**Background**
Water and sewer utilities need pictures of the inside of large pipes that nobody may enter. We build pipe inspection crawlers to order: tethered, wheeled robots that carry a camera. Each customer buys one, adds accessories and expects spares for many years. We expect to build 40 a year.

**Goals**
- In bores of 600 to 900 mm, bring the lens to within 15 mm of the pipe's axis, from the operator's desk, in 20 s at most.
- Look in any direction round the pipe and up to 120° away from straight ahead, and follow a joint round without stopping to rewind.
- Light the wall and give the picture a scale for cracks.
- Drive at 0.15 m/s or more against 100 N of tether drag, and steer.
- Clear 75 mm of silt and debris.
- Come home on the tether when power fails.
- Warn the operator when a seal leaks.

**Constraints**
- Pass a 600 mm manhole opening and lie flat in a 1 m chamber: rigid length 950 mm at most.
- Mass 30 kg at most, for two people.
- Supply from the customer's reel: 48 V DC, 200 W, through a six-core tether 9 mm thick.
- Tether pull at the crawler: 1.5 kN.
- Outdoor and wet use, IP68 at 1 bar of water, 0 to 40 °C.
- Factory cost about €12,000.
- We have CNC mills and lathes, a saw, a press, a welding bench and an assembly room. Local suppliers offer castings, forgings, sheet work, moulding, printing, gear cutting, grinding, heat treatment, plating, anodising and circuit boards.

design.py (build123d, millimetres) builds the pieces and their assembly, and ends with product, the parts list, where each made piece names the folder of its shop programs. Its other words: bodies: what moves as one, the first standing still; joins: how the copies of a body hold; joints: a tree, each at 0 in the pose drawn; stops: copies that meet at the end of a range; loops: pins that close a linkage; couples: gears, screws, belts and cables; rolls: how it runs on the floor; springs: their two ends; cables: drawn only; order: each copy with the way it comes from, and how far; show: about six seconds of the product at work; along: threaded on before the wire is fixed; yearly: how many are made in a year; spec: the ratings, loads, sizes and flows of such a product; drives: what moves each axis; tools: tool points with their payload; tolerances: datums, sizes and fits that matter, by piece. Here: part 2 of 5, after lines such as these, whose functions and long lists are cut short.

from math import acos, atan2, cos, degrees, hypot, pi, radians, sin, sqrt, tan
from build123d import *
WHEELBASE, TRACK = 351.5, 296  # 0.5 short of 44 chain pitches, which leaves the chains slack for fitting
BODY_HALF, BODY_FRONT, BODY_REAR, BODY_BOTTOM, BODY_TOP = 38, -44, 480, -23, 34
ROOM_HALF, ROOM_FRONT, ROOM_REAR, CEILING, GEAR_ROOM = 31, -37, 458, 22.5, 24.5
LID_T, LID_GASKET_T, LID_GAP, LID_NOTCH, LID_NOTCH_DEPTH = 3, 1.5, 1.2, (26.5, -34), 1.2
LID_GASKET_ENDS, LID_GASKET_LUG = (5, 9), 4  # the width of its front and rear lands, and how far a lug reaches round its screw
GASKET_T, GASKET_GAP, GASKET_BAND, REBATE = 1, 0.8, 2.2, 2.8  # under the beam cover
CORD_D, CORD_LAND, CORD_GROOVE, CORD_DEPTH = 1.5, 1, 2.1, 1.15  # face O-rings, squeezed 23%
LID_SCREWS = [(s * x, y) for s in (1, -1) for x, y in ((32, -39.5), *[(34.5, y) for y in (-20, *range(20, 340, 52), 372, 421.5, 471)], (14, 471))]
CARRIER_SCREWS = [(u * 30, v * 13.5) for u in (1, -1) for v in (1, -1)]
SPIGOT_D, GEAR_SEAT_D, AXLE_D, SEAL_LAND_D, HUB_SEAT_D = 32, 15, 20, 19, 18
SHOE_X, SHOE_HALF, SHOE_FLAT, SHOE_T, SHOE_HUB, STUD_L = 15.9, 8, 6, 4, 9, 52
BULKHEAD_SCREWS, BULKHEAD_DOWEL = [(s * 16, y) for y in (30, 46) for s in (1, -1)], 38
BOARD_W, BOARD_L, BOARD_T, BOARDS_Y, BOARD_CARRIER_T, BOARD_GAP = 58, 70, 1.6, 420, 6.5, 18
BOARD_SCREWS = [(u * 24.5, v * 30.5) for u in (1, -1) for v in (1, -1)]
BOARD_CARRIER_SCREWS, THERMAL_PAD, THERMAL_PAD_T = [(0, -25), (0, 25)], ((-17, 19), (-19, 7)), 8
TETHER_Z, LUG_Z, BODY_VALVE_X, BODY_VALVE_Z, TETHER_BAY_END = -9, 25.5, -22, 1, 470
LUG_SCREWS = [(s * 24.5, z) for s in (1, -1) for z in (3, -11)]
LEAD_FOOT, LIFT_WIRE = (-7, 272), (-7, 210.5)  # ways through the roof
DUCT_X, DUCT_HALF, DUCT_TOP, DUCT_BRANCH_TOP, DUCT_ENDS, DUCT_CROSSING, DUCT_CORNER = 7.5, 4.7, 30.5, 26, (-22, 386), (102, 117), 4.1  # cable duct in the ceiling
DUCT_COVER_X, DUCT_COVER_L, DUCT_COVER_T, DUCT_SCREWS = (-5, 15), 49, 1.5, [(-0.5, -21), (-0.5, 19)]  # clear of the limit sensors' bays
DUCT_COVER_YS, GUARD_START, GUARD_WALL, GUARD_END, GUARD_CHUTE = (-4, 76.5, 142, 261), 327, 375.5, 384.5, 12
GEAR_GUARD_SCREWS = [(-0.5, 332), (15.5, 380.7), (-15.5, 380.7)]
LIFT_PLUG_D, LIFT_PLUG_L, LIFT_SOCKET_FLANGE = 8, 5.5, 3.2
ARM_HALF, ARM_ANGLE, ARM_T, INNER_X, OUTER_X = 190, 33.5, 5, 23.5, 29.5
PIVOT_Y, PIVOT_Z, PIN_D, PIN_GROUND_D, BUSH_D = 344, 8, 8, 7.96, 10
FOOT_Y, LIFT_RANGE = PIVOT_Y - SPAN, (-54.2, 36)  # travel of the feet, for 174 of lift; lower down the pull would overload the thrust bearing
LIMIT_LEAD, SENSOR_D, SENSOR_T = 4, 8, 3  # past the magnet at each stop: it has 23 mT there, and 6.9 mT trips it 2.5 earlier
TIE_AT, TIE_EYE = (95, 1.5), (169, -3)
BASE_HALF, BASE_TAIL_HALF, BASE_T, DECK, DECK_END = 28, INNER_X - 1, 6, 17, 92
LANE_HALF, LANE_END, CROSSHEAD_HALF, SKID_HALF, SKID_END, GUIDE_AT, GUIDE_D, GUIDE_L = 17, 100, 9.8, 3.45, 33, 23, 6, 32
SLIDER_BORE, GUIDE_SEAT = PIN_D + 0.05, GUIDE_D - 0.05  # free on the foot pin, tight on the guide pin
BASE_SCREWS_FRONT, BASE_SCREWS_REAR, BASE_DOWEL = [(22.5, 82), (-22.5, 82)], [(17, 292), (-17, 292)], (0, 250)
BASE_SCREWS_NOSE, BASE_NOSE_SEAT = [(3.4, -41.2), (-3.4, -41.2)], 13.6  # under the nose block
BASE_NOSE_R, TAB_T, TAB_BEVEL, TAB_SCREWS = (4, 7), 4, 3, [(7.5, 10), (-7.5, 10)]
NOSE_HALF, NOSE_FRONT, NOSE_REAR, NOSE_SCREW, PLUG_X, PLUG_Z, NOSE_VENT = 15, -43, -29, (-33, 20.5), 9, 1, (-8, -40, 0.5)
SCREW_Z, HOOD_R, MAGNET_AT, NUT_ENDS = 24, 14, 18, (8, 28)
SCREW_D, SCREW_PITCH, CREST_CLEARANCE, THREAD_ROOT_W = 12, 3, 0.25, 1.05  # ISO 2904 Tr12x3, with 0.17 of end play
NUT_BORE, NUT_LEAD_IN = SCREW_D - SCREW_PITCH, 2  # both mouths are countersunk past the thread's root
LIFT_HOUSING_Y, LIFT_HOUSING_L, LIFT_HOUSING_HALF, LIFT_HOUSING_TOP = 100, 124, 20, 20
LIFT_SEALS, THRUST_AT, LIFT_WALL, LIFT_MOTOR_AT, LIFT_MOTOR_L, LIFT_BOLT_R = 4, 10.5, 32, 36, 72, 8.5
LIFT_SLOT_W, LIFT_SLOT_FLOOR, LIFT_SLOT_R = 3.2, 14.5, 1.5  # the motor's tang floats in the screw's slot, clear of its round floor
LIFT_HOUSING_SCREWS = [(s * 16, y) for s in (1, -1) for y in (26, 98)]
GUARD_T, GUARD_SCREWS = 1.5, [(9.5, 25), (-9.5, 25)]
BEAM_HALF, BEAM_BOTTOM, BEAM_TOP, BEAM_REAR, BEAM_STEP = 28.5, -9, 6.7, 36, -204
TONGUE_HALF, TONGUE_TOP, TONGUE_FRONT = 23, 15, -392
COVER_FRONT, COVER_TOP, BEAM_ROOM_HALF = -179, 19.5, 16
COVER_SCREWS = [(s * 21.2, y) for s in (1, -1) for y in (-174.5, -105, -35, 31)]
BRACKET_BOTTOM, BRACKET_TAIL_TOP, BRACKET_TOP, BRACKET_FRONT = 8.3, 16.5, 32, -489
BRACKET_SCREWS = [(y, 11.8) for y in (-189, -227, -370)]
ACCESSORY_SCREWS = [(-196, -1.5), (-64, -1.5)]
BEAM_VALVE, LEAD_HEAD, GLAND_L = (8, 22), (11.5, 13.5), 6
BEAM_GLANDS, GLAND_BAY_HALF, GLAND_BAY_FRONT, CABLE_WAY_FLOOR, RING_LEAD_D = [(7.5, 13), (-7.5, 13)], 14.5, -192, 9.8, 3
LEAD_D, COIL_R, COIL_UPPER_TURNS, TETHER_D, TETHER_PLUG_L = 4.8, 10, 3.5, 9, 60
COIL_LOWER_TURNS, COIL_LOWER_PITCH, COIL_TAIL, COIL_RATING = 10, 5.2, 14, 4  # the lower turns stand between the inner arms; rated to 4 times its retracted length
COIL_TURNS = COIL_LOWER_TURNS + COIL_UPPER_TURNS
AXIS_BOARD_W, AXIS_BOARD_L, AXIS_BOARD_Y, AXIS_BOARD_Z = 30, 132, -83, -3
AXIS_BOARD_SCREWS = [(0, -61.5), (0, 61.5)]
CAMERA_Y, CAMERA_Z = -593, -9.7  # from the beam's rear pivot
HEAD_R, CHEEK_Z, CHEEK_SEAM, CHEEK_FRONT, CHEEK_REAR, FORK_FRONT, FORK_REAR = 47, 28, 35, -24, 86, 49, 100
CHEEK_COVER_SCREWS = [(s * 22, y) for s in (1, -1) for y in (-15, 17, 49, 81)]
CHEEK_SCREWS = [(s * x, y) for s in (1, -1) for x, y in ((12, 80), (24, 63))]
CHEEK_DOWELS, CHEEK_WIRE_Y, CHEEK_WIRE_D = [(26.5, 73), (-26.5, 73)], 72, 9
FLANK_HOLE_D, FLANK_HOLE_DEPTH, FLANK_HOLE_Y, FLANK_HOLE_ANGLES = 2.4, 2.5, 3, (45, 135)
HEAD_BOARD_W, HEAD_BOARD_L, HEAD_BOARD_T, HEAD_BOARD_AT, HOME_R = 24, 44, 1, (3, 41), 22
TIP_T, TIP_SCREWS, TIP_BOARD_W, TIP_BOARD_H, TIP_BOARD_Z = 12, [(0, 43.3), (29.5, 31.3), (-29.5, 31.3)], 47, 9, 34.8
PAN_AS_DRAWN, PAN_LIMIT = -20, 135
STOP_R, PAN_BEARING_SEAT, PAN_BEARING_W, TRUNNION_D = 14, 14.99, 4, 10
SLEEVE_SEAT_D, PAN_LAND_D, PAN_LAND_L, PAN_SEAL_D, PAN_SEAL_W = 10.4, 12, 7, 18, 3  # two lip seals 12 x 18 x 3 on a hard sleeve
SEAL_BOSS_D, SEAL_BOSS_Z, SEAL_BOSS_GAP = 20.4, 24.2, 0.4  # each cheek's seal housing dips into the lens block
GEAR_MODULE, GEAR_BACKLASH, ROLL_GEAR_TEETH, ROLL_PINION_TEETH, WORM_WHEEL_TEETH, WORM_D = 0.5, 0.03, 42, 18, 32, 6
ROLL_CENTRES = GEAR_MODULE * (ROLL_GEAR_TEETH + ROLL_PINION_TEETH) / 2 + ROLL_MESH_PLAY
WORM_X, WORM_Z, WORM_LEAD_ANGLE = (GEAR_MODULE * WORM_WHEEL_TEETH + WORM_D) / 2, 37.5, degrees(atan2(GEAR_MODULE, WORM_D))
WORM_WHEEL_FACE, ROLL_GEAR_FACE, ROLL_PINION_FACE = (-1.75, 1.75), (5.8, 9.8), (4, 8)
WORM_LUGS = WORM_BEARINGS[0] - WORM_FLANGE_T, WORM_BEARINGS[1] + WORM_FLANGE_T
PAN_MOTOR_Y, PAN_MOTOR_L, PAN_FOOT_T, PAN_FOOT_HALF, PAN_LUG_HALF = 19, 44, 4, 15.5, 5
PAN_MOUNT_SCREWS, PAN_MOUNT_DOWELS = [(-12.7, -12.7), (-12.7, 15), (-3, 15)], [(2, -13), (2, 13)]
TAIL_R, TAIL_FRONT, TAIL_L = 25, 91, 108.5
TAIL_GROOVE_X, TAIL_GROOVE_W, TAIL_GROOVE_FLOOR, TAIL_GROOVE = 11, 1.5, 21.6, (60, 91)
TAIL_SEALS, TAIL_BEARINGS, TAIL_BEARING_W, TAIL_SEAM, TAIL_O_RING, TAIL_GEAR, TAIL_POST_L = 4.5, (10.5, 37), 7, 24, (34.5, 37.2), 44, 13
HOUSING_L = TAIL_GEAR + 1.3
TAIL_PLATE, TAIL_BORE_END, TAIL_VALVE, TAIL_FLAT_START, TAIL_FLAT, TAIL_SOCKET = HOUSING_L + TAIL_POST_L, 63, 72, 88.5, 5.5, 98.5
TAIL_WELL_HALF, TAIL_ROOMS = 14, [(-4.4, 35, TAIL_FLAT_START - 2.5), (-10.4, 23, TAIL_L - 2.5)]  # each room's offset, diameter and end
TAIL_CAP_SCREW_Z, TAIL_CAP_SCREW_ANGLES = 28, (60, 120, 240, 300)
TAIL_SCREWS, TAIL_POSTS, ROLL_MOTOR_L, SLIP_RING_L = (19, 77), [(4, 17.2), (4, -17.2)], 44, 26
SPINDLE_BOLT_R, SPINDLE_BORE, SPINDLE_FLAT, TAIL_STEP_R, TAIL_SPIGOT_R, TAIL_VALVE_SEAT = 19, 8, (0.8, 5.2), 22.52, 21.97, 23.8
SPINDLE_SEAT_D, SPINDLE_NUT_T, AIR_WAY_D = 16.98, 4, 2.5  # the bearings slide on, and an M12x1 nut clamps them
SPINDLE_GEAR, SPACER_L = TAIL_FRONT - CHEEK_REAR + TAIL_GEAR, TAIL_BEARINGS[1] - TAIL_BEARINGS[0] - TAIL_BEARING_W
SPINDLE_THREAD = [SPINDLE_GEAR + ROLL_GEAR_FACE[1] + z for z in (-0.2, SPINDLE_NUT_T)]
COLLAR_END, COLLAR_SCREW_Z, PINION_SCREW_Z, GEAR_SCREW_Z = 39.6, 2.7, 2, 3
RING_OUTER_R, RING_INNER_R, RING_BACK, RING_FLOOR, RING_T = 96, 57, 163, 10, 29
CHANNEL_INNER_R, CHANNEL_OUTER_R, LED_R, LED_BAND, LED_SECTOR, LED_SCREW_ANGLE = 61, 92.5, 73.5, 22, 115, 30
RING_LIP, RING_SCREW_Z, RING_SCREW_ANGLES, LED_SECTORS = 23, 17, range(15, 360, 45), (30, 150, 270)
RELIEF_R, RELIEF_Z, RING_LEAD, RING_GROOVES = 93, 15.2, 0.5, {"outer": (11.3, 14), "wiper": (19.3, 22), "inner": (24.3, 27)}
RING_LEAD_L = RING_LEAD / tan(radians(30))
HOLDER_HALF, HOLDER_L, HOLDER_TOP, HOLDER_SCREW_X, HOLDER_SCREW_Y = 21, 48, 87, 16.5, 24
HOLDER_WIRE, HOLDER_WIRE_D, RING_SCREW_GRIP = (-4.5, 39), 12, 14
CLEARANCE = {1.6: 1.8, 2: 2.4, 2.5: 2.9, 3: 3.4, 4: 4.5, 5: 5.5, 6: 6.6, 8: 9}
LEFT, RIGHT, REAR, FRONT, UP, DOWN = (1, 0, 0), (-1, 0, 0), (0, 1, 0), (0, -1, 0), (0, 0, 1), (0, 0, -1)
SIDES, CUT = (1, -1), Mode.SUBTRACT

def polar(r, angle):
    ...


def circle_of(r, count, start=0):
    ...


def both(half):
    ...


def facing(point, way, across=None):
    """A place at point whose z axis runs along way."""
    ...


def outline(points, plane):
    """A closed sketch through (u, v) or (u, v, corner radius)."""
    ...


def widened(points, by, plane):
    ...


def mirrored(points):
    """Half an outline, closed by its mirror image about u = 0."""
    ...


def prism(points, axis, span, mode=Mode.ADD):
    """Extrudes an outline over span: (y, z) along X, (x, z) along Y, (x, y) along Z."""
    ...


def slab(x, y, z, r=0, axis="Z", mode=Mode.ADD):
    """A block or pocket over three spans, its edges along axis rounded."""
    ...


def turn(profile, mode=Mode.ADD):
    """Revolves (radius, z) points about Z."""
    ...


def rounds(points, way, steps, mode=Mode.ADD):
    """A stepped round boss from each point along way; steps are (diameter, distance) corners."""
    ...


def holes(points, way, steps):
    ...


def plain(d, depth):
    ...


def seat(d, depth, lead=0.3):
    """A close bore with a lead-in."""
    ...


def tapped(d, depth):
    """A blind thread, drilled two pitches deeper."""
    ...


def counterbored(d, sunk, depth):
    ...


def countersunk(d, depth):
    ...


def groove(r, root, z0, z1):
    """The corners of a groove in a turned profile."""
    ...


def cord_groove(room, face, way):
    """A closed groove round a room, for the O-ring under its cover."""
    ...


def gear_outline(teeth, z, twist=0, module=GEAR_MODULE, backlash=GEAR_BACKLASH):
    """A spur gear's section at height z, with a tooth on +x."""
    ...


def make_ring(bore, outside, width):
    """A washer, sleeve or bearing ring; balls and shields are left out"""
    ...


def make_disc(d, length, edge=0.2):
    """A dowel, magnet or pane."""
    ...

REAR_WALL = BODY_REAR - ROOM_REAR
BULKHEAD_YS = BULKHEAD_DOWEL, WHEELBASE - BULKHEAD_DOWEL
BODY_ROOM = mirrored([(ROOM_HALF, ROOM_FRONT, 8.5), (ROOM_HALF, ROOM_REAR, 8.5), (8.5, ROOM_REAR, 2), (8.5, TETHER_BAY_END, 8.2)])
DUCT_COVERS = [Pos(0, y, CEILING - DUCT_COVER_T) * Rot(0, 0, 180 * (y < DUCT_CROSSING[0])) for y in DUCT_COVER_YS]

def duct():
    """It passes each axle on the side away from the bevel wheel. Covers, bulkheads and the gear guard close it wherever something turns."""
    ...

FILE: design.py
def make_body():
    with BuildPart() as part:
        slab(both(BODY_HALF), (BODY_FRONT, BODY_REAR), (BODY_BOTTOM, BODY_TOP), 1)
        slab(both(ROOM_HALF), (ROOM_FRONT, ROOM_REAR), (BODY_BOTTOM, CEILING), 8.5, mode=CUT)
        prism(BODY_ROOM, "Z", (BODY_BOTTOM, TETHER_Z + 15), CUT)  # with a bay in which the tether's cores rise
        duct()
        holes([(cover * Pos(*p, DUCT_COVER_T)).position for cover in DUCT_COVERS for p in DUCT_SCREWS] + [(*p, CEILING) for p in GEAR_GUARD_SCREWS], UP, tapped(3, 5.5))
        slab((14.5, 23.5), (BODY_FRONT - 5, 10), (BODY_TOP - 6, BODY_TOP), 4.2, mode=CUT)  # guide slot for attachments
        holes([(*p, BODY_BOTTOM) for p in LID_SCREWS], UP, tapped(3, 8.4))
        for s in SIDES:
            holes([(s * BODY_HALF, y, 0) for y in (0, WHEELBASE)], (-s, 0, 0), seat(SPIGOT_D, 8, 0.8))
            holes([(s * BODY_HALF, y + u, v) for y in (0, WHEELBASE) for u, v in CARRIER_SCREWS], (-s, 0, 0), plain(5, 9))
        for y in (0, WHEELBASE):
            slab(both(14), (y - 8.5, y + 8.5), (CEILING, GEAR_ROOM), 8.2, mode=CUT)  # room for the bevel wheel
        holes([(x, y, CEILING) for x, v in BULKHEAD_SCREWS for y in (v, WHEELBASE - v)], UP, tapped(4, 8.2))
        holes([(0, y, CEILING) for y in BULKHEAD_YS], UP, plain(3, 5))
        holes([(s * SHOE_X, WHEELBASE / 2, CEILING) for s in SIDES], UP, tapped(5, 7.8))
        holes([(x, BOARDS_Y + y, CEILING) for x, y in BOARD_CARRIER_SCREWS], UP, tapped(3, 7.5))
        holes([(*p, BODY_TOP) for p in BASE_SCREWS_FRONT + BASE_SCREWS_REAR], DOWN, tapped(5, 7.6))
        holes([(*p, BODY_TOP) for p in BASE_SCREWS_NOSE], DOWN, tapped(3, 7.5))
        holes([(*BASE_DOWEL, BODY_TOP)], DOWN, plain(3, 5))
        holes([(*LIFT_WIRE, BODY_TOP)], DOWN, plain(LIFT_PLUG_D, 12))
        holes([(*LEAD_FOOT, BODY_TOP)], DOWN, plain(12, 12))  # M12x1
        holes([(0, BODY_REAR, TETHER_Z)], FRONT, plain(16, REAR_WALL + 1))  # M16x1.5
        holes([(BODY_VALVE_X, BODY_REAR, BODY_VALVE_Z)], FRONT, [(6, 0), (6, 8), (5, 8), (5, REAR_WALL + 2)])
        holes([(x, BODY_REAR, LUG_Z + z) for x, z in LUG_SCREWS], FRONT, tapped(5, 11))
    return part.part


def make_body_lid():
    with BuildPart() as part:
        slab(both(BODY_HALF), (BODY_FRONT, BODY_REAR), (0, LID_T), 1)
        for s in SIDES:  # the two leading screw heads are sunk
            slab(sorted((s * LID_NOTCH[0], s * (BODY_HALF + 5))), (BODY_FRONT - 5, LID_NOTCH[1]), (0, LID_NOTCH_DEPTH), 4.2, mode=CUT)
        with Locations(*LID_SCREWS):
            Hole(CLEARANCE[3] / 2)
    return part.part


def make_lid_gasket():
    """70 Shore A. Each end land is only as wide as its screws can squeeze; two lugs seal the inner rear screws off from the room."""
    with BuildPart() as part:
        front, rear = BODY_FRONT + LID_GASKET_ENDS[0], BODY_REAR - LID_GASKET_ENDS[1]
        x, y = LID_SCREWS[-1]
        outer, inner, tip = abs(x) + LID_GASKET_LUG, abs(x) - LID_GASKET_LUG, y - LID_GASKET_LUG
        lug = [(outer, rear, 1), (outer, tip, 2.5), (inner, tip, 2.5), (inner, rear, 1)]
        slab(both(BODY_HALF), (BODY_FRONT, BODY_REAR), (0, LID_GASKET_T), 1)
        prism(mirrored([(ROOM_HALF, front, 8.5), (ROOM_HALF, rear, 8.5), *lug]), "Z", (0, LID_GASKET_T), CUT)
        with Locations(*LID_SCREWS):
            Hole(CLEARANCE[3] / 2)
    return part.part


def make_duct_cover():
    with BuildPart() as part:
        slab(DUCT_COVER_X, both(DUCT_COVER_L / 2), (0, DUCT_COVER_T), 2)
        with Locations(*DUCT_SCREWS):
            Hole(CLEARANCE[3] / 2)
    return part.part


def make_gear_guard():
    """Closes the duct over the rear gears, and walls these off from the bay that holds the boards and all the leads' slack."""
    with BuildPart() as part:
        t, half, way = DUCT_COVER_T, ROOM_HALF - 0.5, [DUCT_X + u for u in both(DUCT_HALF)]
        low, back = CEILING - t, GUARD_WALL + t
        slab(both(half), (GUARD_WALL, back), (BODY_BOTTOM, CEILING))
        slab(both(half), (GUARD_WALL, GUARD_END), (low, CEILING))
        prism([(GUARD_START, CEILING), (GUARD_START, low), (back - GUARD_CHUTE - 1, low), (back, low - GUARD_CHUTE - 1), (back, CEILING)], "X", DUCT_COVER_X)
        slab((way[0] - 2, way[0]), [WHEELBASE + v for v in both(8)], (low, GEAR_ROOM - 0.3))
        prism([(back - GUARD_CHUTE, CEILING), (back, CEILING - GUARD_CHUTE), (GUARD_END, CEILING - GUARD_CHUTE), (GUARD_END, CEILING)], "X", way, CUT)
        holes([(*p, low) for p in GEAR_GUARD_SCREWS], UP, plain(CLEARANCE[3], t))
    return part.part


def make_board_carrier():
    with BuildPart() as part:
        slab(both(BOARD_W / 2), both(BOARD_L / 2), (0, 3.5), 4)
        rounds([(*p, 0) for p in BOARD_SCREWS], UP, plain(8, BOARD_CARRIER_T))
        holes([(*p, 0) for p in BOARD_SCREWS], UP, plain(4, BOARD_CARRIER_T))
        slab(*THERMAL_PAD, (0, 3.5), mode=CUT)
        holes([(*p, 3.5) for p in BOARD_CARRIER_SCREWS], DOWN, countersunk(3, 3.5))
    return part.part


def make_thermal_pad():
    """Leads the converter's heat into the body's roof; the board squeezes it by a fifth."""
    with BuildPart() as part:
        slab(*THERMAL_PAD, both(THERMAL_PAD_T / 2))
    return part.part


def make_insert():
    with BuildPart() as part:
        turn([(1.5, -6), (2, -6), (2, 0), (1.5, 0)])
    return part.part


def bare_board(width, length, screws):
    with BuildPart() as part:
        slab(both(width / 2), both(length / 2), (0, BOARD_T), 4)
        with Locations(*screws):
            Hole(1.6)
    return part.part


def make_power_board():
    return bare_board(BOARD_W, BOARD_L, BOARD_SCREWS)


def make_control_board():
    return bare_board(BOARD_W, BOARD_L, BOARD_SCREWS)


def make_axis_board():
    return bare_board(AXIS_BOARD_W, AXIS_BOARD_L, AXIS_BOARD_SCREWS)


def make_limit_sensor():
    """Bonded into its bay of the duct, which places it under 3.5 of roof; there is nothing to set."""
    return make_disc(SENSOR_D, SENSOR_T, 0.4)


# ================================================================ lift
def make_lift_base():
    with BuildPart() as part:
        prism(mirrored([(BASE_HALF, BODY_FRONT), (BASE_HALF, LANE_END, 1), (BASE_TAIL_HALF, LANE_END + 8, 9), (BASE_TAIL_HALF, PIVOT_Y + 10)]), "Z", (0, DECK))
        slab(both(BASE_HALF), (DECK_END, PIVOT_Y - 10), (BASE_T, DECK), mode=CUT)
        for s in SIDES:
            prism([(NOSE_FRONT, DECK), (26, DECK), (26, 26.5, 8), (NOSE_FRONT, 26.5, 8)], "X", sorted((s * NOSE_HALF, s * 22)))
            holes([(s * 22, *NOSE_SCREW)], (-s, 0, 0), countersunk(2.5, 7))
            holes([(s * BASE_TAIL_HALF, PIVOT_Y, PIVOT_Z)], (-s, 0, 0), seat(BUSH_D, BASE_TAIL_HALF))
            slab(sorted((s * 24, s * BASE_HALF)), (-26, -14), (14.4, 24), 4.2, "X", CUT)  # notch for the lowering grips
            for x, z, r in ((22, DECK, -BASE_NOSE_R[1]), (LANE_HALF, 0, BASE_NOSE_R[0])):  # the round noses beside the tab
                corner = [(BODY_FRONT, z + 1.1 * r), (BODY_FRONT, z, abs(r)), (BODY_FRONT + 1.1 * abs(r), z), (BODY_FRONT - abs(r), z - r)]
                prism(corner, "X", sorted((s * x, s * BASE_HALF)), CUT)
        lanes = [(10.2, -38.5), (10.2, -41.8, 3.2), (LANE_HALF, -41.8, 3.2), (LANE_HALF, LANE_END, 3.2)]
        prism(mirrored(lanes), "Z", (0, 14.2), CUT)  # track of the foot sliders
        slab(both(BASE_HALF), (FOOT_Y + LIFT_RANGE[0] - 4.3, FOOT_Y + LIFT_RANGE[1] + 4.3), (0, 12.2), mode=CUT)  # its ends stop the foot pin
        slab(both(10.2), (-28, DECK_END + 3), (0, DECK), 3.2, mode=CUT)
        holes([(*p, DECK) for p in BASE_SCREWS_FRONT], DOWN, counterbored(5, DECK - 9.7, DECK))
        holes([(*p, BASE_T) for p in BASE_SCREWS_REAR], DOWN, plain(CLEARANCE[5], BASE_T))
        slab(both(6.8), (BODY_FRONT - 4, -37.5), (BASE_NOSE_SEAT, DECK), 3.2, mode=CUT)  # its two screws hold the track's front down against the sliders' tilt
        holes([(*p, 0) for p in BASE_SCREWS_NOSE], UP, plain(CLEARANCE[3], DECK))
        holes([(*BASE_DOWEL, 0)], UP, seat(3, BASE_T))
        holes([(x, LIFT_HOUSING_Y + y, 0) for x, y in LIFT_HOUSING_SCREWS], UP, countersunk(4, BASE_T))
        holes([(*LIFT_WIRE, BASE_T)], DOWN, plain(LIFT_PLUG_D + 3, BASE_T))
        holes([(*LEAD_FOOT, BASE_T)], DOWN, plain(22, BASE_T))
        holes([(x, BODY_FRONT, z) for x, z in TAB_SCREWS], REAR, plain(2.5, 6))
    return part.part


def make_front_tab():
    """Hooks over the body's front face, and so squares the lift on it."""
    with BuildPart() as part:
        slab(both(15.3), (-TAB_T, 0), (-18, DECK), 0.8, "Y")
        prism([(-TAB_T, DECK - TAB_BEVEL), (-TAB_T, DECK), (TAB_BEVEL - TAB_T, DECK)], "X", both(16), CUT)
        holes([(x, -TAB_T, z) for x, z in TAB_SCREWS], REAR, counterbored(2.5, 2.6, TAB_T))
    return part.part


def make_nose_block():
    """Front bearing of the lift screw, about its axis."""
    with BuildPart() as part:
        floor = DECK - SCREW_Z
        prism(mirrored([(NOSE_HALF - 0.05, floor), (NOSE_HALF - 0.05, 8), (9, HOOD_R)]), "Y", (NOSE_FRONT, NOSE_REAR))
        rounds([(0, NOSE_REAR, 0)], REAR, plain(2 * HOOD_R - 3.4, 3.5))
        slab(both(HOOD_R), (NOSE_REAR, NOSE_REAR + 4), (-HOOD_R, floor), mode=CUT)
        slab(both(NOSE_HALF), (NOSE_FRONT, NOSE_FRONT + 4), (7, HOOD_R), mode=CUT)
        slab((-20, -4), (NOSE_FRONT, NOSE_FRONT + 3), (-4, 4), 2.2, "Y", CUT)
        holes([(0, NOSE_REAR + 3.5, 0)], FRONT, seat(6, 10))
        holes([(PLUG_X, NOSE_FRONT, PLUG_Z)], REAR, [(4, 0), (4, 11.2), (3.3, 11.2), (3.3, 18)])  # grease way
        holes([NOSE_VENT], REAR, [(3, 0), (3, 7), (2.5, 7), (2.5, 15)])  # vent, opened for greasing
        for s in SIDES:
            holes([(s * (NOSE_HALF - 0.05), NOSE_SCREW[0], NOSE_SCREW[1] - SCREW_Z)], (-s, 0, 0), tapped(2.5, 6))
    return part.part


def make_grease_plug():
    with BuildPart() as part:
        turn([(0, -10), (1.55, -10), (2, -9.55), (2, -1.4), (1.5, -1.4), (1.5, 0), (5.5, 0), (5.5, 3), (5, 3.5), (0, 3.5)])
        slab(both(6), both(0.6), (2, 3.5), mode=CUT)
    return part.part


HOOD_L = LIFT_HOUSING_Y - 3.4 - NOSE_REAR


def make_screw_hood():
    with BuildPart() as part:
        add(make_ring(2 * HOOD_R - 3, 2 * HOOD_R, HOOD_L))
        slab(both(HOOD_R), (SCREW_Z - DECK, HOOD_R), (0, HOOD_L), mode=CUT)
    return part.part


SCREW_THREAD, SCREW_TAIL_THREAD = (-135, -18), (9.5, 14.5)  # from the bearing's shoulder


def trapezoidal_groove(start, turns, way):
    """So many right-hand turns from +x of the place start, sunk into a screw (way -1) or a nut (way 1)."""
    depth, pitch_r = SCREW_PITCH / 2 + CREST_CLEARANCE + 0.1, SCREW_D / 2 - SCREW_PITCH / 4
    root = pitch_r + way * (SCREW_PITCH / 4 + CREST_CLEARANCE)
    gap = [(root - way * u, s * (THREAD_ROOT_W / 2 + u * tan(radians(15)))) for s in SIDES for u in (0, depth)[::s]]
    one_turn = sweep(outline(gap, Plane.XZ), Edge.make_helix(SCREW_PITCH, SCREW_PITCH, pitch_r), is_frenet=True, mode=Mode.PRIVATE)
    for k in range(turns):
        with Locations(start * Pos(0, 0, k * SCREW_PITCH)):
            add(one_turn, mode=CUT)


def make_lift_screw():
    with BuildPart() as part:
        r, (start, end) = SCREW_D / 2, SCREW_THREAD
        turn([(0, start - 10), (2.5, start - 10), (2.88, start - 9.6), (2.88, start), (4, start), (r, start + 2), *groove(r, 4.1, end, end + 5), (r, -1), (r - 0.4, 0),
              (5, 0), *groove(5, 4.3, 7.5, SCREW_TAIL_THREAD[0]), (5, SCREW_TAIL_THREAD[1] - 0.7), (4.2, SCREW_TAIL_THREAD[1]), (4.2, 20), (0, 20)])
        trapezoidal_groove(Pos(0, 0, start - SCREW_PITCH / 2), (end - start) // SCREW_PITCH + 1, -1)
        slab(both(5), both(LIFT_SLOT_W / 2), (LIFT_SLOT_FLOOR, 23), LIFT_SLOT_R, "X", CUT)  # slot for the motor's tang
    return part.part


def make_crosshead():
    """The lift screw's nut, about the foot pin. That pin and a guide pin pass its tilt to the foot sliders, whose track is screwed down at both ends."""
    with BuildPart() as part:
        high, half, (start, end) = SCREW_Z - PIVOT_Z, CROSSHEAD_HALF, NUT_ENDS
        slab(both(half), (-6, end), (-7.5, 5.7))
        prism(mirrored([(half, 0), (half, high + half, 9.6)]), "Y", NUT_ENDS)
        for y, way in ((start, REAR), (end, FRONT)):
            holes([(0, y, high)], way, seat(NUT_BORE, (end - start) / 2, NUT_LEAD_IN))
        trapezoidal_groove(facing((0, start - SCREW_PITCH / 2, high), REAR, LEFT), (end - start) // SCREW_PITCH + 2, 1)
        holes([(half, 0, 0)], RIGHT, seat(PIN_D, 2 * half))
        holes([(half, GUIDE_AT, 0)], RIGHT, seat(GUIDE_D, 2 * half))
        holes([(0, MAGNET_AT, -7.5)], UP, plain(6.1, 3.1))
    return part.part


def slider(half, end, pins):
    with BuildPart() as part:
        slab(both(half), (-6, end), (-PIVOT_Z, 6), 1, "X")
        for y, d in pins:
            holes([(half, y, 0)], RIGHT, seat(d, 2 * half))
    return part.part


def make_foot_slider():
    return slider(SKID_HALF, SKID_END, [(0, SLIDER_BORE), (GUIDE_AT, GUIDE_SEAT)])


def make_beam_slider():
    return slider(INNER_X - 0.15, 6, [(0, SLIDER_BORE)])


CAP_MOUTH = [(32.2, 0), (31.6, 0.3), (31.6, 2.7), (30, 2.7), (30, 9), (29, 9), (29, THRUST_AT)]  # O-ring seat and M30x1
CAP_SKIN = [(17, -3), (17.5, -2.5), (17.5, 0), (14.2, 0), (14.2, 2.7), (15, 2.7), (15, 6.8), (14.3, 7.5)]


def make_lift_housing():
    with BuildPart() as part:
        floor, half = BASE_T - SCREW_Z, LIFT_HOUSING_HALF
        prism(mirrored([(half, floor), (half, LIFT_HOUSING_TOP - 5), (half - 5, LIFT_HOUSING_TOP)]), "Y", (0, LIFT_HOUSING_L))
        holes([(0, 0, 0)], REAR, CAP_MOUTH + [(26, THRUST_AT), (26, THRUST_AT + 8), (22, THRUST_AT + 8), (22, LIFT_WALL), (12, LIFT_WALL), (12, LIFT_MOTOR_AT)])
        holes([(0, LIFT_HOUSING_L, 0)], FRONT, CAP_MOUTH + [(27, THRUST_AT), (27, LIFT_HOUSING_L - LIFT_MOTOR_AT)])
        holes([(x, LIFT_WALL, z) for x, z in circle_of(LIFT_BOLT_R, 4, 45)], REAR, plain(2.9, LIFT_MOTOR_AT - LIFT_WALL))
        holes([(*p, floor) for p in LIFT_HOUSING_SCREWS], UP, tapped(4, 7.5))
        holes([(LIFT_WIRE[0], LIFT_WIRE[1] - LIFT_HOUSING_Y, floor)], UP, plain(LIFT_PLUG_D, 11))
        holes([(*p, LIFT_HOUSING_TOP) for p in GUARD_SCREWS], DOWN, tapped(4, 8))
    return part.part


def make_thrust_cap():
    with BuildPart() as part:
        turn([(6.4, -7), (HOOD_R - 2.2, -7), (HOOD_R - 1.7, -6.5), (HOOD_R - 1.7, -3), *CAP_SKIN, (12.8, 7.5), (12.8, THRUST_AT - 0.1), (10, THRUST_AT - 0.1),
              (9.5, THRUST_AT - 0.9), (9.5, LIFT_SEALS - 5), (6.4, LIFT_SEALS - 5)])
        for s in SIDES:
            slab(sorted((s * 16.5, s * 18)), both(9), (-3, 0), mode=CUT)  # spanner flats
    return part.part


def make_lift_end_cap():
    with BuildPart() as part:
        turn([(3, -3), *CAP_SKIN, (3, 7.5)])
        for s in SIDES:
            slab(sorted((s * 16.5, s * 18)), both(9), (-3, 0), mode=CUT)  # spanner flats
    return part.part


def make_lift_motor():
    with BuildPart() as part:
        turn([(3.1, -2), (5.98, -2), (5.98, 0), (13, 0), (13, 28), (12.5, 28), (12.5, LIFT_MOTOR_L), (0, LIFT_MOTOR_L), (0, 8), (3.1, 8)])
        holes([(*p, 0) for p in circle_of(LIFT_BOLT_R, 4, 45)], UP, plain(2.5, 5.5))
    return part.part


def make_lift_motor_shaft():
    with BuildPart() as part:
        rounds([(0, 0, 8)], DOWN, plain(6, 17.5))
        for s in SIDES:
            slab(both(3), sorted((s * 1.48, s * 3)), (-9.5, -5), mode=CUT)
    return part.part


def make_guard_plate():
    with BuildPart() as part:
        prism(mirrored([(12, -61, 5), (15, -15), (15, 33, 4)]), "Z", (0, GUARD_T))
        with Locations(*GUARD_SCREWS):
            Hole(CLEARANCE[4] / 2)
    return part.part


def make_outer_arm():
    """From the foot pin along +x; both ends are dog-legged."""
    with BuildPart() as part:
        lower = [(-14, -7.5, 7.5), (40, -7.5), (96, -10, 60), (152, -17, 15), (177, -10, 10), (215, -21, 30), (273, -26, 6), (283, -20, 6), (372, -28, 10), (392.5, 2.5, 8.5)]
        upper = [(377.5, 12.5, 8.5), (364, -8, 8), (311, -6.5), (207, 1, 6), (197, 12, 8), (183, 12, 8), (174, 5.5, 6), (131, 9.5), (83, 15, 60), (10, 29, 7)]
        prism(lower + upper, "Z", (0, ARM_T))
        holes([(k * ARM_HALF, 0, ARM_T) for k in range(3)], DOWN, seat(PIN_D, ARM_T))
        holes([(*TIE_EYE, ARM_T)], DOWN, plain(3, ARM_T))  # eye for a cable tie
    return part.part


def make_inner_arm():
    """From the fixed pivot along +x; +y is its upper edge."""
    with BuildPart() as part:
        lower = [(-7.5, -7.5, 7.4), (40, -7.5), (131, -16), (213, -20, 6), (225, -26.5, 6), (287, -29, 8), (335, -9, 30), (387.5, -7.5, 7.4)]
        upper = [(387.5, 7.5, 7.4), (321, 9, 12), (303, 2, 20), (273, 5), (204, 12, 6), (193, 18.5, 6), (180, 15, 6), (144, 20), (104, 26), (58, 34, 14), (35, 14, 14), (-7.5, 6.5, 7.4)]
        prism(lower + upper, "Z", (0, ARM_T))
        with BuildSketch():
            SlotArc(Edge.make_three_point_arc((171, 3.5), (143, -2), (113, -2)), 8)
        extrude(amount=ARM_T, mode=CUT)
        holes([(0, 0, ARM_T), (2 * ARM_HALF, 0, ARM_T)], DOWN, plain(PIN_D, ARM_T))
        holes([(ARM_HALF, 0, ARM_T)], DOWN, plain(BUSH_D, ARM_T))
        holes([(*TIE_AT, ARM_T)], DOWN, plain(PIN_D, ARM_T))
    return part.part


def make_tie_bar():
    with BuildPart() as part:
        end, r = INNER_X + ARM_T - 0.2, PIN_D / 2 + 0.015  # pressed into both inner arms
        half = [(6, INNER_X), (r, INNER_X), (r, end - 0.6), (r - 0.35, end), (0, end)]
        turn(half + [(u, -z) for u, z in reversed(half)])
    return part.part

def pivot_pin(grip):
    """Headed pin with a groove for a DIN 6799 clip."""
    with BuildPart() as part:
        r, clip = PIN_GROUND_D / 2, -grip - 0.3
        turn([(0, clip - 2.2), (r - 0.4, clip - 2.2), (r, clip - 1.8), *groove(r, 3, clip - 0.75, clip), (r, 0), (7, 0), (7, 1.5), (6, 2.5), (0, 2.5)])
    return part.part


OUTER_FACE, INNER_FACE = OUTER_X + ARM_T, INNER_X + ARM_T


def make_outer_pin():
    return pivot_pin(2 * OUTER_FACE)


def make_inner_pin():
    return pivot_pin(2 * INNER_FACE)


def make_centre_pin():
    return pivot_pin(OUTER_FACE - INNER_X)


# ================================================================ top beam
def make_top_beam():
    with BuildPart() as part:
        plan = [(TONGUE_HALF, TONGUE_FRONT, 5), (TONGUE_HALF, BEAM_STEP, 4.2), (BEAM_HALF, BEAM_STEP, 0.8), (BEAM_HALF, BEAM_REAR, 3)]
        prism(mirrored(plan), "Z", (BEAM_BOTTOM, BEAM_TOP))
        prism(mirrored([plan[0], (TONGUE_HALF, COVER_FRONT - 5, 1)]), "Z", (BEAM_TOP, TONGUE_TOP))
        slab(both(BEAM_HALF), (TONGUE_FRONT + 5.5, -270), (-6.2, PIVOT_Z), 4.2, "X", CUT)  # track of the slider
        slab(both(10.5), (TONGUE_FRONT, COVER_FRONT), (CABLE_WAY_FLOOR, TONGUE_TOP), mode=CUT)  # cable way
        slab(both(GLAND_BAY_HALF), (GLAND_BAY_FRONT, COVER_FRONT), (BEAM_TOP, TONGUE_TOP), 4.2, mode=CUT)
        slab(both(BEAM_ROOM_HALF), (AXIS_BOARD_Y - 70, AXIS_BOARD_Y + 70), (AXIS_BOARD_Z, BEAM_TOP), 4.2, mode=CUT)
        slab(both(BEAM_ROOM_HALF - 2), (AXIS_BOARD_Y - 57.5, AXIS_BOARD_Y + 57.5), (-6.5, 0), 4.2, mode=CUT)
        holes([(x, AXIS_BOARD_Y + y, AXIS_BOARD_Z) for x, y in AXIS_BOARD_SCREWS], DOWN, [(2.5, 0), (2.5, 4.1), (2.05, 4.1), (2.05, 4.8)])
        holes([(*p, BEAM_BOTTOM) for p in COVER_SCREWS], UP, counterbored(3, 4, BEAM_TOP - BEAM_BOTTOM))
        for s in SIDES:
            inward = (-s, 0, 0)
            holes([(s * BEAM_HALF, 0, 0)], inward, seat(BUSH_D, BEAM_HALF))
            holes([(s * TONGUE_HALF, *p) for p in BRACKET_SCREWS], inward, tapped(2.5, 6))
            holes([(s * BEAM_HALF, *p) for p in ACCESSORY_SCREWS], inward, [(6.72, 0), (3, 1.86), *tapped(3, 7)[1:]])
            slab(sorted((s * TONGUE_HALF, s * BEAM_HALF)), (-170, -160), (-16, -6), 4.2, "X", CUT)  # notch for an attachment's clamp
    return part.part


BEAM_ROOM = mirrored([(BEAM_ROOM_HALF, COVER_FRONT + 5, 4.2), (BEAM_ROOM_HALF, 30, 4.2)])


def make_beam_cover():
    with BuildPart() as part:
        floor = BEAM_TOP
        prism(mirrored([(BEAM_HALF, floor), (BEAM_HALF, floor + 1.8), (BEAM_HALF - 11, COVER_TOP)]), "Y", (COVER_FRONT, BEAM_REAR))
        slab(both(BEAM_HALF), (COVER_FRONT, BEAM_REAR), (floor, COVER_TOP), 3, mode=Mode.INTERSECT)
        slab(both(BEAM_ROOM_HALF), (COVER_FRONT + 5, 12), (floor, COVER_TOP - 2.5), 4.2, mode=CUT)
        slab(both(BEAM_ROOM_HALF), (0, 30), (floor, 15.2), 4.2, mode=CUT)
        extrude(widened(BEAM_ROOM, REBATE, Plane.XY.offset(floor)), GASKET_GAP, dir=UP, mode=CUT)
        holes([(*p, floor) for p in COVER_SCREWS], UP, tapped(3, 5.1))
        holes([(x, COVER_FRONT, z) for x, z in BEAM_GLANDS], REAR, plain(8, 5))  # M8
        holes([(LEAD_HEAD[0], BEAM_REAR, LEAD_HEAD[1])], FRONT, [(8, 0), (8, 7), (6.75, 7), (6.75, 10.5)])  # for the coiled lead's gland
        holes([(*BEAM_VALVE, COVER_TOP)], DOWN, plain(6, 7))
    return part.part


def make_beam_gasket():
    """A narrow band round the room; the cover seats metal on metal, and its rebate sets the squeeze at 20%."""
    with BuildPart() as part:
        extrude(widened(BEAM_ROOM, GASKET_BAND, Plane.XY), GASKET_T, dir=UP)
        prism(BEAM_ROOM, "Z", (0, GASKET_T), CUT)
    return part.part


def make_camera_bracket():
    with BuildPart() as part:
        rear, holder = COVER_FRONT - 1.5, CAMERA_Y + RING_BACK
        side = [(BRACKET_FRONT, BRACKET_BOTTOM), (rear, BRACKET_BOTTOM), (rear, BRACKET_TAIL_TOP), (-198, BRACKET_TAIL_TOP, 10), (-243, BRACKET_TOP, 10), (BRACKET_FRONT, BRACKET_TOP)]
        prism(side, "X", both(BEAM_HALF))
        prism(mirrored([(14, BRACKET_FRONT, 3), (14, -468, 9), (BEAM_HALF, -448, 5), (BEAM_HALF, rear)]), "Z", (0, BRACKET_TOP), Mode.INTERSECT)
        slab(both(TONGUE_HALF + 0.05), (TONGUE_FRONT - 1, rear + 6), (0, TONGUE_TOP), 4.2, mode=CUT)
        holes([(0, BRACKET_FRONT, CAMERA_Z)], REAR, plain(2 * TAIL_R, TONGUE_FRONT + 6 - BRACKET_FRONT))  # saddle of the camera
        slab(both(GLAND_BAY_HALF), (GLAND_BAY_FRONT, rear + 6), (0, BRACKET_TOP), 4.2, mode=CUT)
        room = mirrored([(11.5, -417, 4.2), (11.5, -388, 1), (19, -388, 4.2), (19, -282, 4.2)])
        prism(room, "Z", (0, BRACKET_TOP - 3), CUT)  # room for the camera's plug and the leads' slack
        holes([(0, CAMERA_Y + TAIL_FRONT + y, BRACKET_TOP) for y in TAIL_SCREWS], DOWN, counterbored(4, 6, 20))
        holes([(s * HOLDER_SCREW_X, holder + HOLDER_SCREW_Y, BRACKET_TOP) for s in SIDES], DOWN, tapped(3, 7.5))
        holes([(HOLDER_WIRE[0], holder + HOLDER_WIRE[1], BRACKET_TOP)], DOWN, plain(HOLDER_WIRE_D, 4))
        holes([(BEAM_HALF, -272, 22)], RIGHT, plain(9, 2 * BEAM_HALF))  # for an attachment's cross pin; the crawler is lowered by its chassis, on the towing lug
        for s in SIDES:
            holes([(s * BEAM_HALF, *p) for p in BRACKET_SCREWS], (-s, 0, 0), countersunk(2.5, 6))
            holes([(s * BEAM_HALF, -218, 16.5)], (-s, 0, 0), plain(4, 3))
    return part.part


def make_coiled_lead(reach):
    """Retractile cord from the plug on the body to the gland in the beam's tail, which lies at reach."""
    with BuildPart() as part:
        steps, lengths = round(6 * COIL_UPPER_TURNS), round(COIL_TURNS)
        low, middle, high = Vector(COIL_R, COIL_TAIL, 0), Vector(17, 31.5, 52.5), reach + Vector(-1.5, 3.5, -37.5)
        foot = Plane(low, Vector(REAR).cross(middle - low), middle - low)
        # The lower turns are drawn closed and the upper ones open; in use all share the stretch
        lower = [foot.from_local_coords((*polar(COIL_R, 200 - 60 * k), COIL_LOWER_PITCH * k / 6)) for k in range(1, 6 * COIL_LOWER_TURNS)]
        upper = [middle + (high - middle) * (k / steps) + Vector(*polar(COIL_R, 200 - 60 * k)) for k in range(steps + 1)]
        with BuildLine():
            cord = Spline((0, 0, 0), *lower, *upper, reach + Vector(4, 5, -23), reach + Vector(1, 8, -6), reach, tangents=(REAR, FRONT), tangent_scalars=(1, 1))
        with BuildSketch(Plane.XZ):
            Circle(LEAD_D / 2)
        sweep(path=Wire([cord.edge().trim(k / lengths, (k + 1) / lengths) for k in range(lengths)]))
    return part.part


# ================================================================ light ring: z forward from its back, y up
def make_ring_housing():
    """Both O-rings meet 30 degree lead-ins, and the set screws open into a relief that the outer one passes without touching."""
    with BuildPart() as part:
        channel = [(RELIEF_R + RING_LEAD, RING_LIP), (RELIEF_R, RING_LIP - RING_LEAD_L), (RELIEF_R, RELIEF_Z), (CHANNEL_OUTER_R, RELIEF_Z - RING_LEAD_L), (CHANNEL_OUTER_R, RING_FLOOR),
                   (CHANNEL_INNER_R, RING_FLOOR), (CHANNEL_INNER_R, RING_T - 1.5 * RING_LEAD_L), (CHANNEL_INNER_R - 1.5 * RING_LEAD, RING_T)]
        turn([(RING_INNER_R + 1, 0), (RING_OUTER_R - 2, 0), (RING_OUTER_R, 2), (RING_OUTER_R, RING_LIP - 1), (RING_OUTER_R - 1, RING_LIP), *channel,
              (RING_INNER_R + 1, RING_T), (RING_INNER_R, RING_T - 1), (RING_INNER_R, 1)])
        holes([(*polar(LED_R, a + s * LED_SCREW_ANGLE), RING_FLOOR) for a in LED_SECTORS for s in SIDES], DOWN, tapped(2.5, 5.5))
        holes([(s * HOLDER_SCREW_X, LED_R, 0) for s in SIDES], UP, tapped(3, 7))  # blind, so that the floor stays tight
        holes([(0, LED_R, 0)], UP, plain(8, RING_FLOOR))  # M8x1
        for a in RING_SCREW_ANGLES:
            holes([(*polar(RING_OUTER_R, a), RING_SCREW_Z)], (*polar(-1, a), 0), plain(3, 4))
    return part.part


def make_ring_cover():
    with BuildPart() as part:
        r, rim, bore = CHANNEL_OUTER_R - 0.2, RELIEF_R - 0.2, CHANNEL_INNER_R + 0.2
        catch = [(r, RING_SCREW_Z - 1.5), (91.7, RING_SCREW_Z - 1.5), (91.7, RING_SCREW_Z + 1.5), (rim, RING_SCREW_Z + 1.5)]  # groove for the set screws
        turn([(86, RING_FLOOR), (r - 0.4, RING_FLOOR), (r, RING_FLOOR + 0.4), *groove(r, r - 1.4, *RING_GROOVES["outer"]), *catch, *groove(rim, rim - 1.4, *RING_GROOVES["wiper"]),
              (rim, RING_T, 4.5), (bore, RING_T), *groove(bore, bore + 1.4, *RING_GROOVES["inner"][::-1]), (bore, 23), (bore + 0.5, 22.5), (86, 22.5, 1)])
    return part.part


def make_ring_led_board():
    """Two bare tracks along its outer edge notice water; they are read on the lowest board."""
    with BuildPart() as part:
        with BuildSketch():
            Circle(LED_R + LED_BAND / 2)
            Circle(LED_R - LED_BAND / 2, mode=CUT)
            Polygon((0, 0), polar(200, -LED_SECTOR / 2), polar(200, LED_SECTOR / 2), align=None, mode=Mode.INTERSECT)
        extrude(amount=BOARD_T)
        with Locations(*[polar(LED_R, s * LED_SCREW_ANGLE) for s in SIDES]):
            Hole(1.35)
    return part.part


def make_ring_holder():
    """About the camera's axis, from the ring's back."""
    with BuildPart() as part:
        floor = BRACKET_TOP - CAMERA_Z
        prism(mirrored([(HOLDER_HALF, floor), (HOLDER_HALF, HOLDER_TOP, 1.5)]), "Y", (0, HOLDER_L))
        slab(both(12), (0, HOLDER_L - 3), (RING_INNER_R + 3, HOLDER_TOP - 4), 6.2, "Y", CUT)
        holes([(s * HOLDER_SCREW_X, HOLDER_L, LED_R) for s in SIDES], FRONT, counterbored(3, HOLDER_L - RING_SCREW_GRIP, HOLDER_L))
        holes([(s * HOLDER_SCREW_X, HOLDER_SCREW_Y, HOLDER_TOP) for s in SIDES], DOWN, counterbored(3, HOLDER_TOP - floor - 24, HOLDER_TOP - floor))
        holes([(*HOLDER_WIRE, floor)], UP, plain(HOLDER_WIRE_D, 25))
    return part.part


# ================================================================ camera rotation: z rearward along its axis, x up
def make_rotation_housing():
    """Holds two seals and two 6903 bearings; gears, motor and slip ring are fitted behind it in the open."""
    with BuildPart() as part:
        r, clip = TAIL_SPIGOT_R, TAIL_BEARINGS[0] - 0.1
        outside = [(TAIL_R - 0.6, 0), (TAIL_R, 0.6), (TAIL_R, TAIL_SEAM), (TAIL_STEP_R, TAIL_SEAM), (TAIL_STEP_R, TAIL_CAP_SCREW_Z + 3.5), (r, TAIL_CAP_SCREW_Z + 4.5),
                   *groove(r, 20.4, *TAIL_O_RING), (r, HOUSING_L - 1), (r - 0.6, HOUSING_L)]
        turn([*outside, (13.5, HOUSING_L), (13.5, TAIL_GEAR), (15, TAIL_GEAR), *groove(15, 15.7, clip, clip - 0.9), (15, TAIL_SEALS + 4), (16, TAIL_SEALS + 4), (16, 0.5), (16.4, 0)])
        holes([(TAIL_R, 0, TAIL_SCREWS[0])], RIGHT, tapped(4, 7))
        holes([(*p, HOUSING_L) for p in TAIL_POSTS], DOWN, tapped(3, 6))
        for a in TAIL_CAP_SCREW_ANGLES:
            holes([(*polar(TAIL_STEP_R, a), TAIL_CAP_SCREW_Z)], (*polar(-1, a), 0), tapped(2.5, 4.5))
    return part.part


def make_rotation_spindle():
    """From the face that seats on the fork; its bore passes the slip ring's plugs. The nut draws gear, inner rings and spacer against its shoulder."""
    with BuildPart() as part:
        shoulder, gear, (start, end) = TAIL_FRONT - CHEEK_REAR + TAIL_BEARINGS[0], SPINDLE_GEAR, SPINDLE_THREAD
        bore, r = SPINDLE_BORE / 2, SPINDLE_SEAT_D / 2
        turn([(bore, -5.5), (14.5, -5.5), (14.98, -5), *groove(14.98, 13.4, -4, -1.3), (14.98, 0), (23.5, 0), (23.5, 4), (12, 4), (12, shoulder - 2.5), (10.5, shoulder),
              (r, shoulder), (r, gear - 0.7), (8, gear - 0.2), (5.985, gear - 0.2), (5.985, start - 1.5), (5.25, start - 1.5), (5.25, start), (6, start), (6, end - 0.4), (5.5, end),
              (bore + 0.5, end), (bore, end - 0.5)])
        slab(both(6), (-6, -5.5), [gear + z for z in SPINDLE_FLAT], mode=CUT)
        holes([(0, 6, gear + GEAR_SCREW_Z)], FRONT, plain(AIR_WAY_D, 6))  # lets the fill air into the bore, ahead of the slip ring's coupling
        holes([(*p, 4) for p in circle_of(SPINDLE_BOLT_R, 4, 45)], DOWN, countersunk(3, 4))
    return part.part


def make_bearing_spacer():
    """Shorter than the spindle's spacer, so that the nut's force never crosses the balls."""
    return make_ring(27, 29.9, SPACER_L - 0.05)


def make_spindle_spacer():
    """Between the inner rings; its belly keeps it near the axis until the spindle comes through."""
    with BuildPart() as part:
        turn([(8.9, 0), (10.5, 0), (10.5, 1), (13, 3.5), (13, SPACER_L - 3.5), (10.5, SPACER_L - 1), (10.5, SPACER_L), (8.9, SPACER_L), (8.6, SPACER_L - 0.3), (8.6, 0.3)])
    return part.part


def make_rotation_gear():
    with BuildPart() as part:
        extrude(gear_outline(ROLL_GEAR_TEETH, ROLL_GEAR_FACE[0]), ROLL_GEAR_FACE[1] - ROLL_GEAR_FACE[0], dir=UP)
        rounds([(0, 0, 0)], UP, plain(19, ROLL_GEAR_FACE[0]))
        Hole(6)
        holes([(0, -9.5, GEAR_SCREW_Z)], REAR, plain(3, 5))
        holes([(0, -9.5, GEAR_SCREW_Z)], REAR, plain(AIR_WAY_D, 19))  # drilled right through: the set screw lines it up with the spindle's air way
    return part.part


def make_rotation_pinion():
    with BuildPart() as part:
        extrude(gear_outline(ROLL_PINION_TEETH, ROLL_PINION_FACE[0]), ROLL_PINION_FACE[1] - ROLL_PINION_FACE[0], dir=UP)
        rounds([(0, 0, 0)], UP, plain(7.5, ROLL_PINION_FACE[0]))
        Hole(1.5)
        holes([(0, 3.75, PINION_SCREW_Z)], FRONT, plain(2, 3))
    return part.part


ROLL_MOTOR_SCREWS = [(-ROLL_CENTRES, s * 4.75) for s in SIDES]


def make_motor_plate():
    with BuildPart() as part:
        turn([(6.3, 0), (21.6, 0), (21.6, 2.7), (21.3, 3), (6.3, 3)])
        holes([(-ROLL_CENTRES, 0, 0)], UP, plain(6, 3))
        holes([(*p, 0) for p in ROLL_MOTOR_SCREWS], UP, plain(CLEARANCE[1.6], 3))
        holes([(*p, 3) for p in TAIL_POSTS], DOWN, countersunk(3, 3))
    return part.part


def make_tail_cap():
    """A cup over the rotation drive. Its screw holes lie in a wider mouth, which the O-ring passes without touching."""
    with BuildPart() as part:
        mouth, bore = TAIL_STEP_R + 0.03, TAIL_SPIGOT_R + 0.03
        turn([(mouth + 0.4, TAIL_SEAM), (TAIL_R, TAIL_SEAM), (TAIL_R, TAIL_L - 0.6), (TAIL_R - 0.6, TAIL_L), (0, TAIL_L), (0, TAIL_BORE_END), (bore, TAIL_BORE_END),
              (bore, TAIL_O_RING[0] - 0.3), (mouth, TAIL_O_RING[0] - 2.2), (mouth, TAIL_SEAM + 0.6)])
        for x, d, end in TAIL_ROOMS:  # off centre, which leaves thick walls for the screw and the sunk socket
            holes([(x, 0, TAIL_BORE_END)], UP, plain(d, end - TAIL_BORE_END))
        slab((TAIL_FLAT, TAIL_R), both(TAIL_WELL_HALF), (TAIL_FLAT_START, TAIL_L + 7), 6.2, "X", CUT)  # well for the socket and its elbow plug
        holes([(TAIL_FLAT, 0, TAIL_SOCKET)], RIGHT, plain(12, 8))  # M12x1
        holes([(TAIL_R, 0, TAIL_SCREWS[1])], RIGHT, tapped(4, 7))
        holes([(0, -TAIL_R, TAIL_VALVE)], REAR, plain(15, TAIL_R - TAIL_VALVE_SEAT))
        holes([(0, -TAIL_R, TAIL_VALVE)], REAR, plain(6, 10))  # fill valve
        for s in SIDES:
            slab([TAIL_GROOVE_X + u for u in both(TAIL_GROOVE_W / 2)], sorted((s * TAIL_GROOVE_FLOOR, s * TAIL_R)), TAIL_GROOVE, 0.7, "Y", CUT)
        for a in TAIL_CAP_SCREW_ANGLES:
            holes([(*polar(TAIL_R, a), TAIL_CAP_SCREW_Z)], (*polar(-1, a), 0), countersunk(2.5, 4))
    return part.part


def make_rotation_motor():
    with BuildPart() as part:
        turn([(1.6, -1.5), (2.98, -1.5), (2.98, 0), (6.5, 0), (6.5, ROLL_MOTOR_L), (0, ROLL_MOTOR_L), (0, 5), (1.6, 5)])
        holes([(0, v, 0) for _, v in ROLL_MOTOR_SCREWS], UP, plain(1.6, 4))
    return part.part


def make_slip_ring_stator():
    with BuildPart() as part:
        turn([(3.05, 0), (6.25, 0), (6.25, SLIP_RING_L), (0, SLIP_RING_L), (0, 12), (3.05, 12)])
    return part.part


# ================================================================ camera fork
def cheek_segment(y, z):
    """A slice of the head's barrel."""
    rounds([(0, y[0], 0)], REAR, plain(2 * HEAD_R, y[1] - y[0]))
    slab(both(HEAD_R), y, z, mode=Mode.INTERSECT)


def make_fork_base():
    with BuildPart() as part:
        rounds([(0, FORK_REAR, 0)], FRONT, [(2 * HEAD_R - 2, 0), (2 * HEAD_R, 1), (2 * HEAD_R, FORK_REAR - FORK_FRONT)])
        for s in SIDES:
            slab(both(HEAD_R), (FORK_FRONT, CHEEK_REAR), sorted((s * CHEEK_Z, s * HEAD_R)), mode=CUT)
            prism([(s * 20, FORK_FRONT), (s * 50, FORK_FRONT), (s * 50, 98)], "Z", both(HEAD_R), CUT)
            inward = (0, 0, -s)
            holes([(*p, s * CHEEK_Z) for p in CHEEK_SCREWS], inward, tapped(3, 7.5))
            holes([(*p, s * CHEEK_Z) for p in CHEEK_DOWELS], inward, plain(3, 5))
            holes([(0, CHEEK_WIRE_Y, s * CHEEK_Z)], inward, [(13.4, 0), (13.4, CORD_DEPTH), (CHEEK_WIRE_D, CORD_DEPTH), (CHEEK_WIRE_D, 15)])  # wire way, with its O-ring's seat
        recess = FORK_REAR - CHEEK_REAR
        holes([(0, FORK_REAR, 0)], FRONT, [(2 * TAIL_R + 2, 0), (2 * TAIL_R + 2, recess), (31, recess), (30, recess + 0.8), (30, 44)])
        holes([(x, CHEEK_REAR, z) for x, z in circle_of(SPINDLE_BOLT_R, 4, 45)], FRONT, tapped(3, 7))
    return part.part


CHEEK_ROOM = mirrored([(16.3, -16, 3.1), (16.3, 66, 3.1), (4, 77, 3.1)])
CHEEK_BED = WORM_Z - 5.3
FLANK_HOLES = [((HEAD_R * x, FLANK_HOLE_Y, HEAD_R * z), (-x, 0, -z)) for x, z in (polar(1, a) for a in FLANK_HOLE_ANGLES)]


def make_cheek_plate():
    with BuildPart() as part:
        cheek_segment((CHEEK_FRONT, CHEEK_REAR - 0.1), (CHEEK_Z, CHEEK_SEAM))
        thick = CHEEK_SEAM - CHEEK_Z
        rounds([(0, 0, SEAL_BOSS_Z)], UP, plain(SEAL_BOSS_D, CHEEK_Z - SEAL_BOSS_Z))
        holes([(0, 0, SEAL_BOSS_Z)], UP, seat(PAN_SEAL_D, 2 * PAN_SEAL_W, 0.2))
        holes([(0, 0, CHEEK_SEAM)], DOWN, plain(PAN_BEARING_SEAT, PAN_BEARING_W))
        holes([(0, 0, CHEEK_SEAM)], DOWN, plain(PAN_LAND_D + 0.5, thick))  # the land between them backs the seals against the water
        trench, lugs = [WORM_X + u for u in both(PAN_LUG_HALF + 0.3)], (WORM_LUGS[0] + 1.6, WORM_LUGS[1] - 1.6)
        front, rear = (HEAD_BOARD_AT[1] + v for v in both(HEAD_BOARD_L / 2 + 1))
        bed = [(trench[0], lugs[1]), (trench[1], lugs[1]), (trench[1], rear), (-10, rear), (-10, front), (trench[0], front)]
        slab(trench, (-15, lugs[0]), (CHEEK_BED, CHEEK_SEAM), 2.1, mode=CUT)
        prism([(*p, 2.1) for p in bed], "Z", (CHEEK_BED, CHEEK_SEAM), CUT)  # for the pan motor above, for the head board below
        cord_groove(CHEEK_ROOM, Plane.XY.offset(CHEEK_SEAM), DOWN)
        slab((WORM_X - 2.7, WORM_X + 2.9), (-13, PAN_MOTOR_Y), (WORM_Z - 3.9, CHEEK_SEAM), 2.1, mode=CUT)
        with BuildSketch(Plane.XY.offset(CHEEK_Z)):  # track of the pan stop pin
            SlotArc(Edge.make_three_point_arc(*[polar(STOP_R, k * (PAN_LIMIT + 1) - 90) for k in (-1, 0, 1)]), 2.6)
        extrude(amount=1.5, mode=CUT)
        holes([(*p, CHEEK_SEAM) for p in CHEEK_SCREWS], DOWN, counterbored(3, 3.2, thick))
        holes([(*CHEEK_DOWELS[0], CHEEK_SEAM)], DOWN, plain(3, thick))
        x, y = CHEEK_DOWELS[1]
        slab((x - 2.5, x + 2.5), (y - 1.51, y + 1.51), (CHEEK_Z, CHEEK_SEAM), 1.45, mode=CUT)  # the second dowel only clocks the cheek
        holes([(*p, CHEEK_SEAM) for p in CHEEK_COVER_SCREWS], DOWN, plain(2.5, thick))
        holes([(*p, CHEEK_SEAM) for p in PAN_MOUNT_SCREWS], DOWN, tapped(2.5, 4.7))
        holes([(*p, CHEEK_SEAM) for p in PAN_MOUNT_DOWELS], DOWN, plain(2, 3.6))
        holes([(0, CHEEK_WIRE_Y, CHEEK_SEAM)], DOWN, plain(CHEEK_WIRE_D, thick))
        for mouth, way in FLANK_HOLES:  # square to the barrel
            holes([mouth], way, plain(FLANK_HOLE_D, FLANK_HOLE_DEPTH))
        holes([(x, CHEEK_FRONT, z) for x, z in TIP_SCREWS[1:]], REAR, tapped(2, 5))
    return part.part
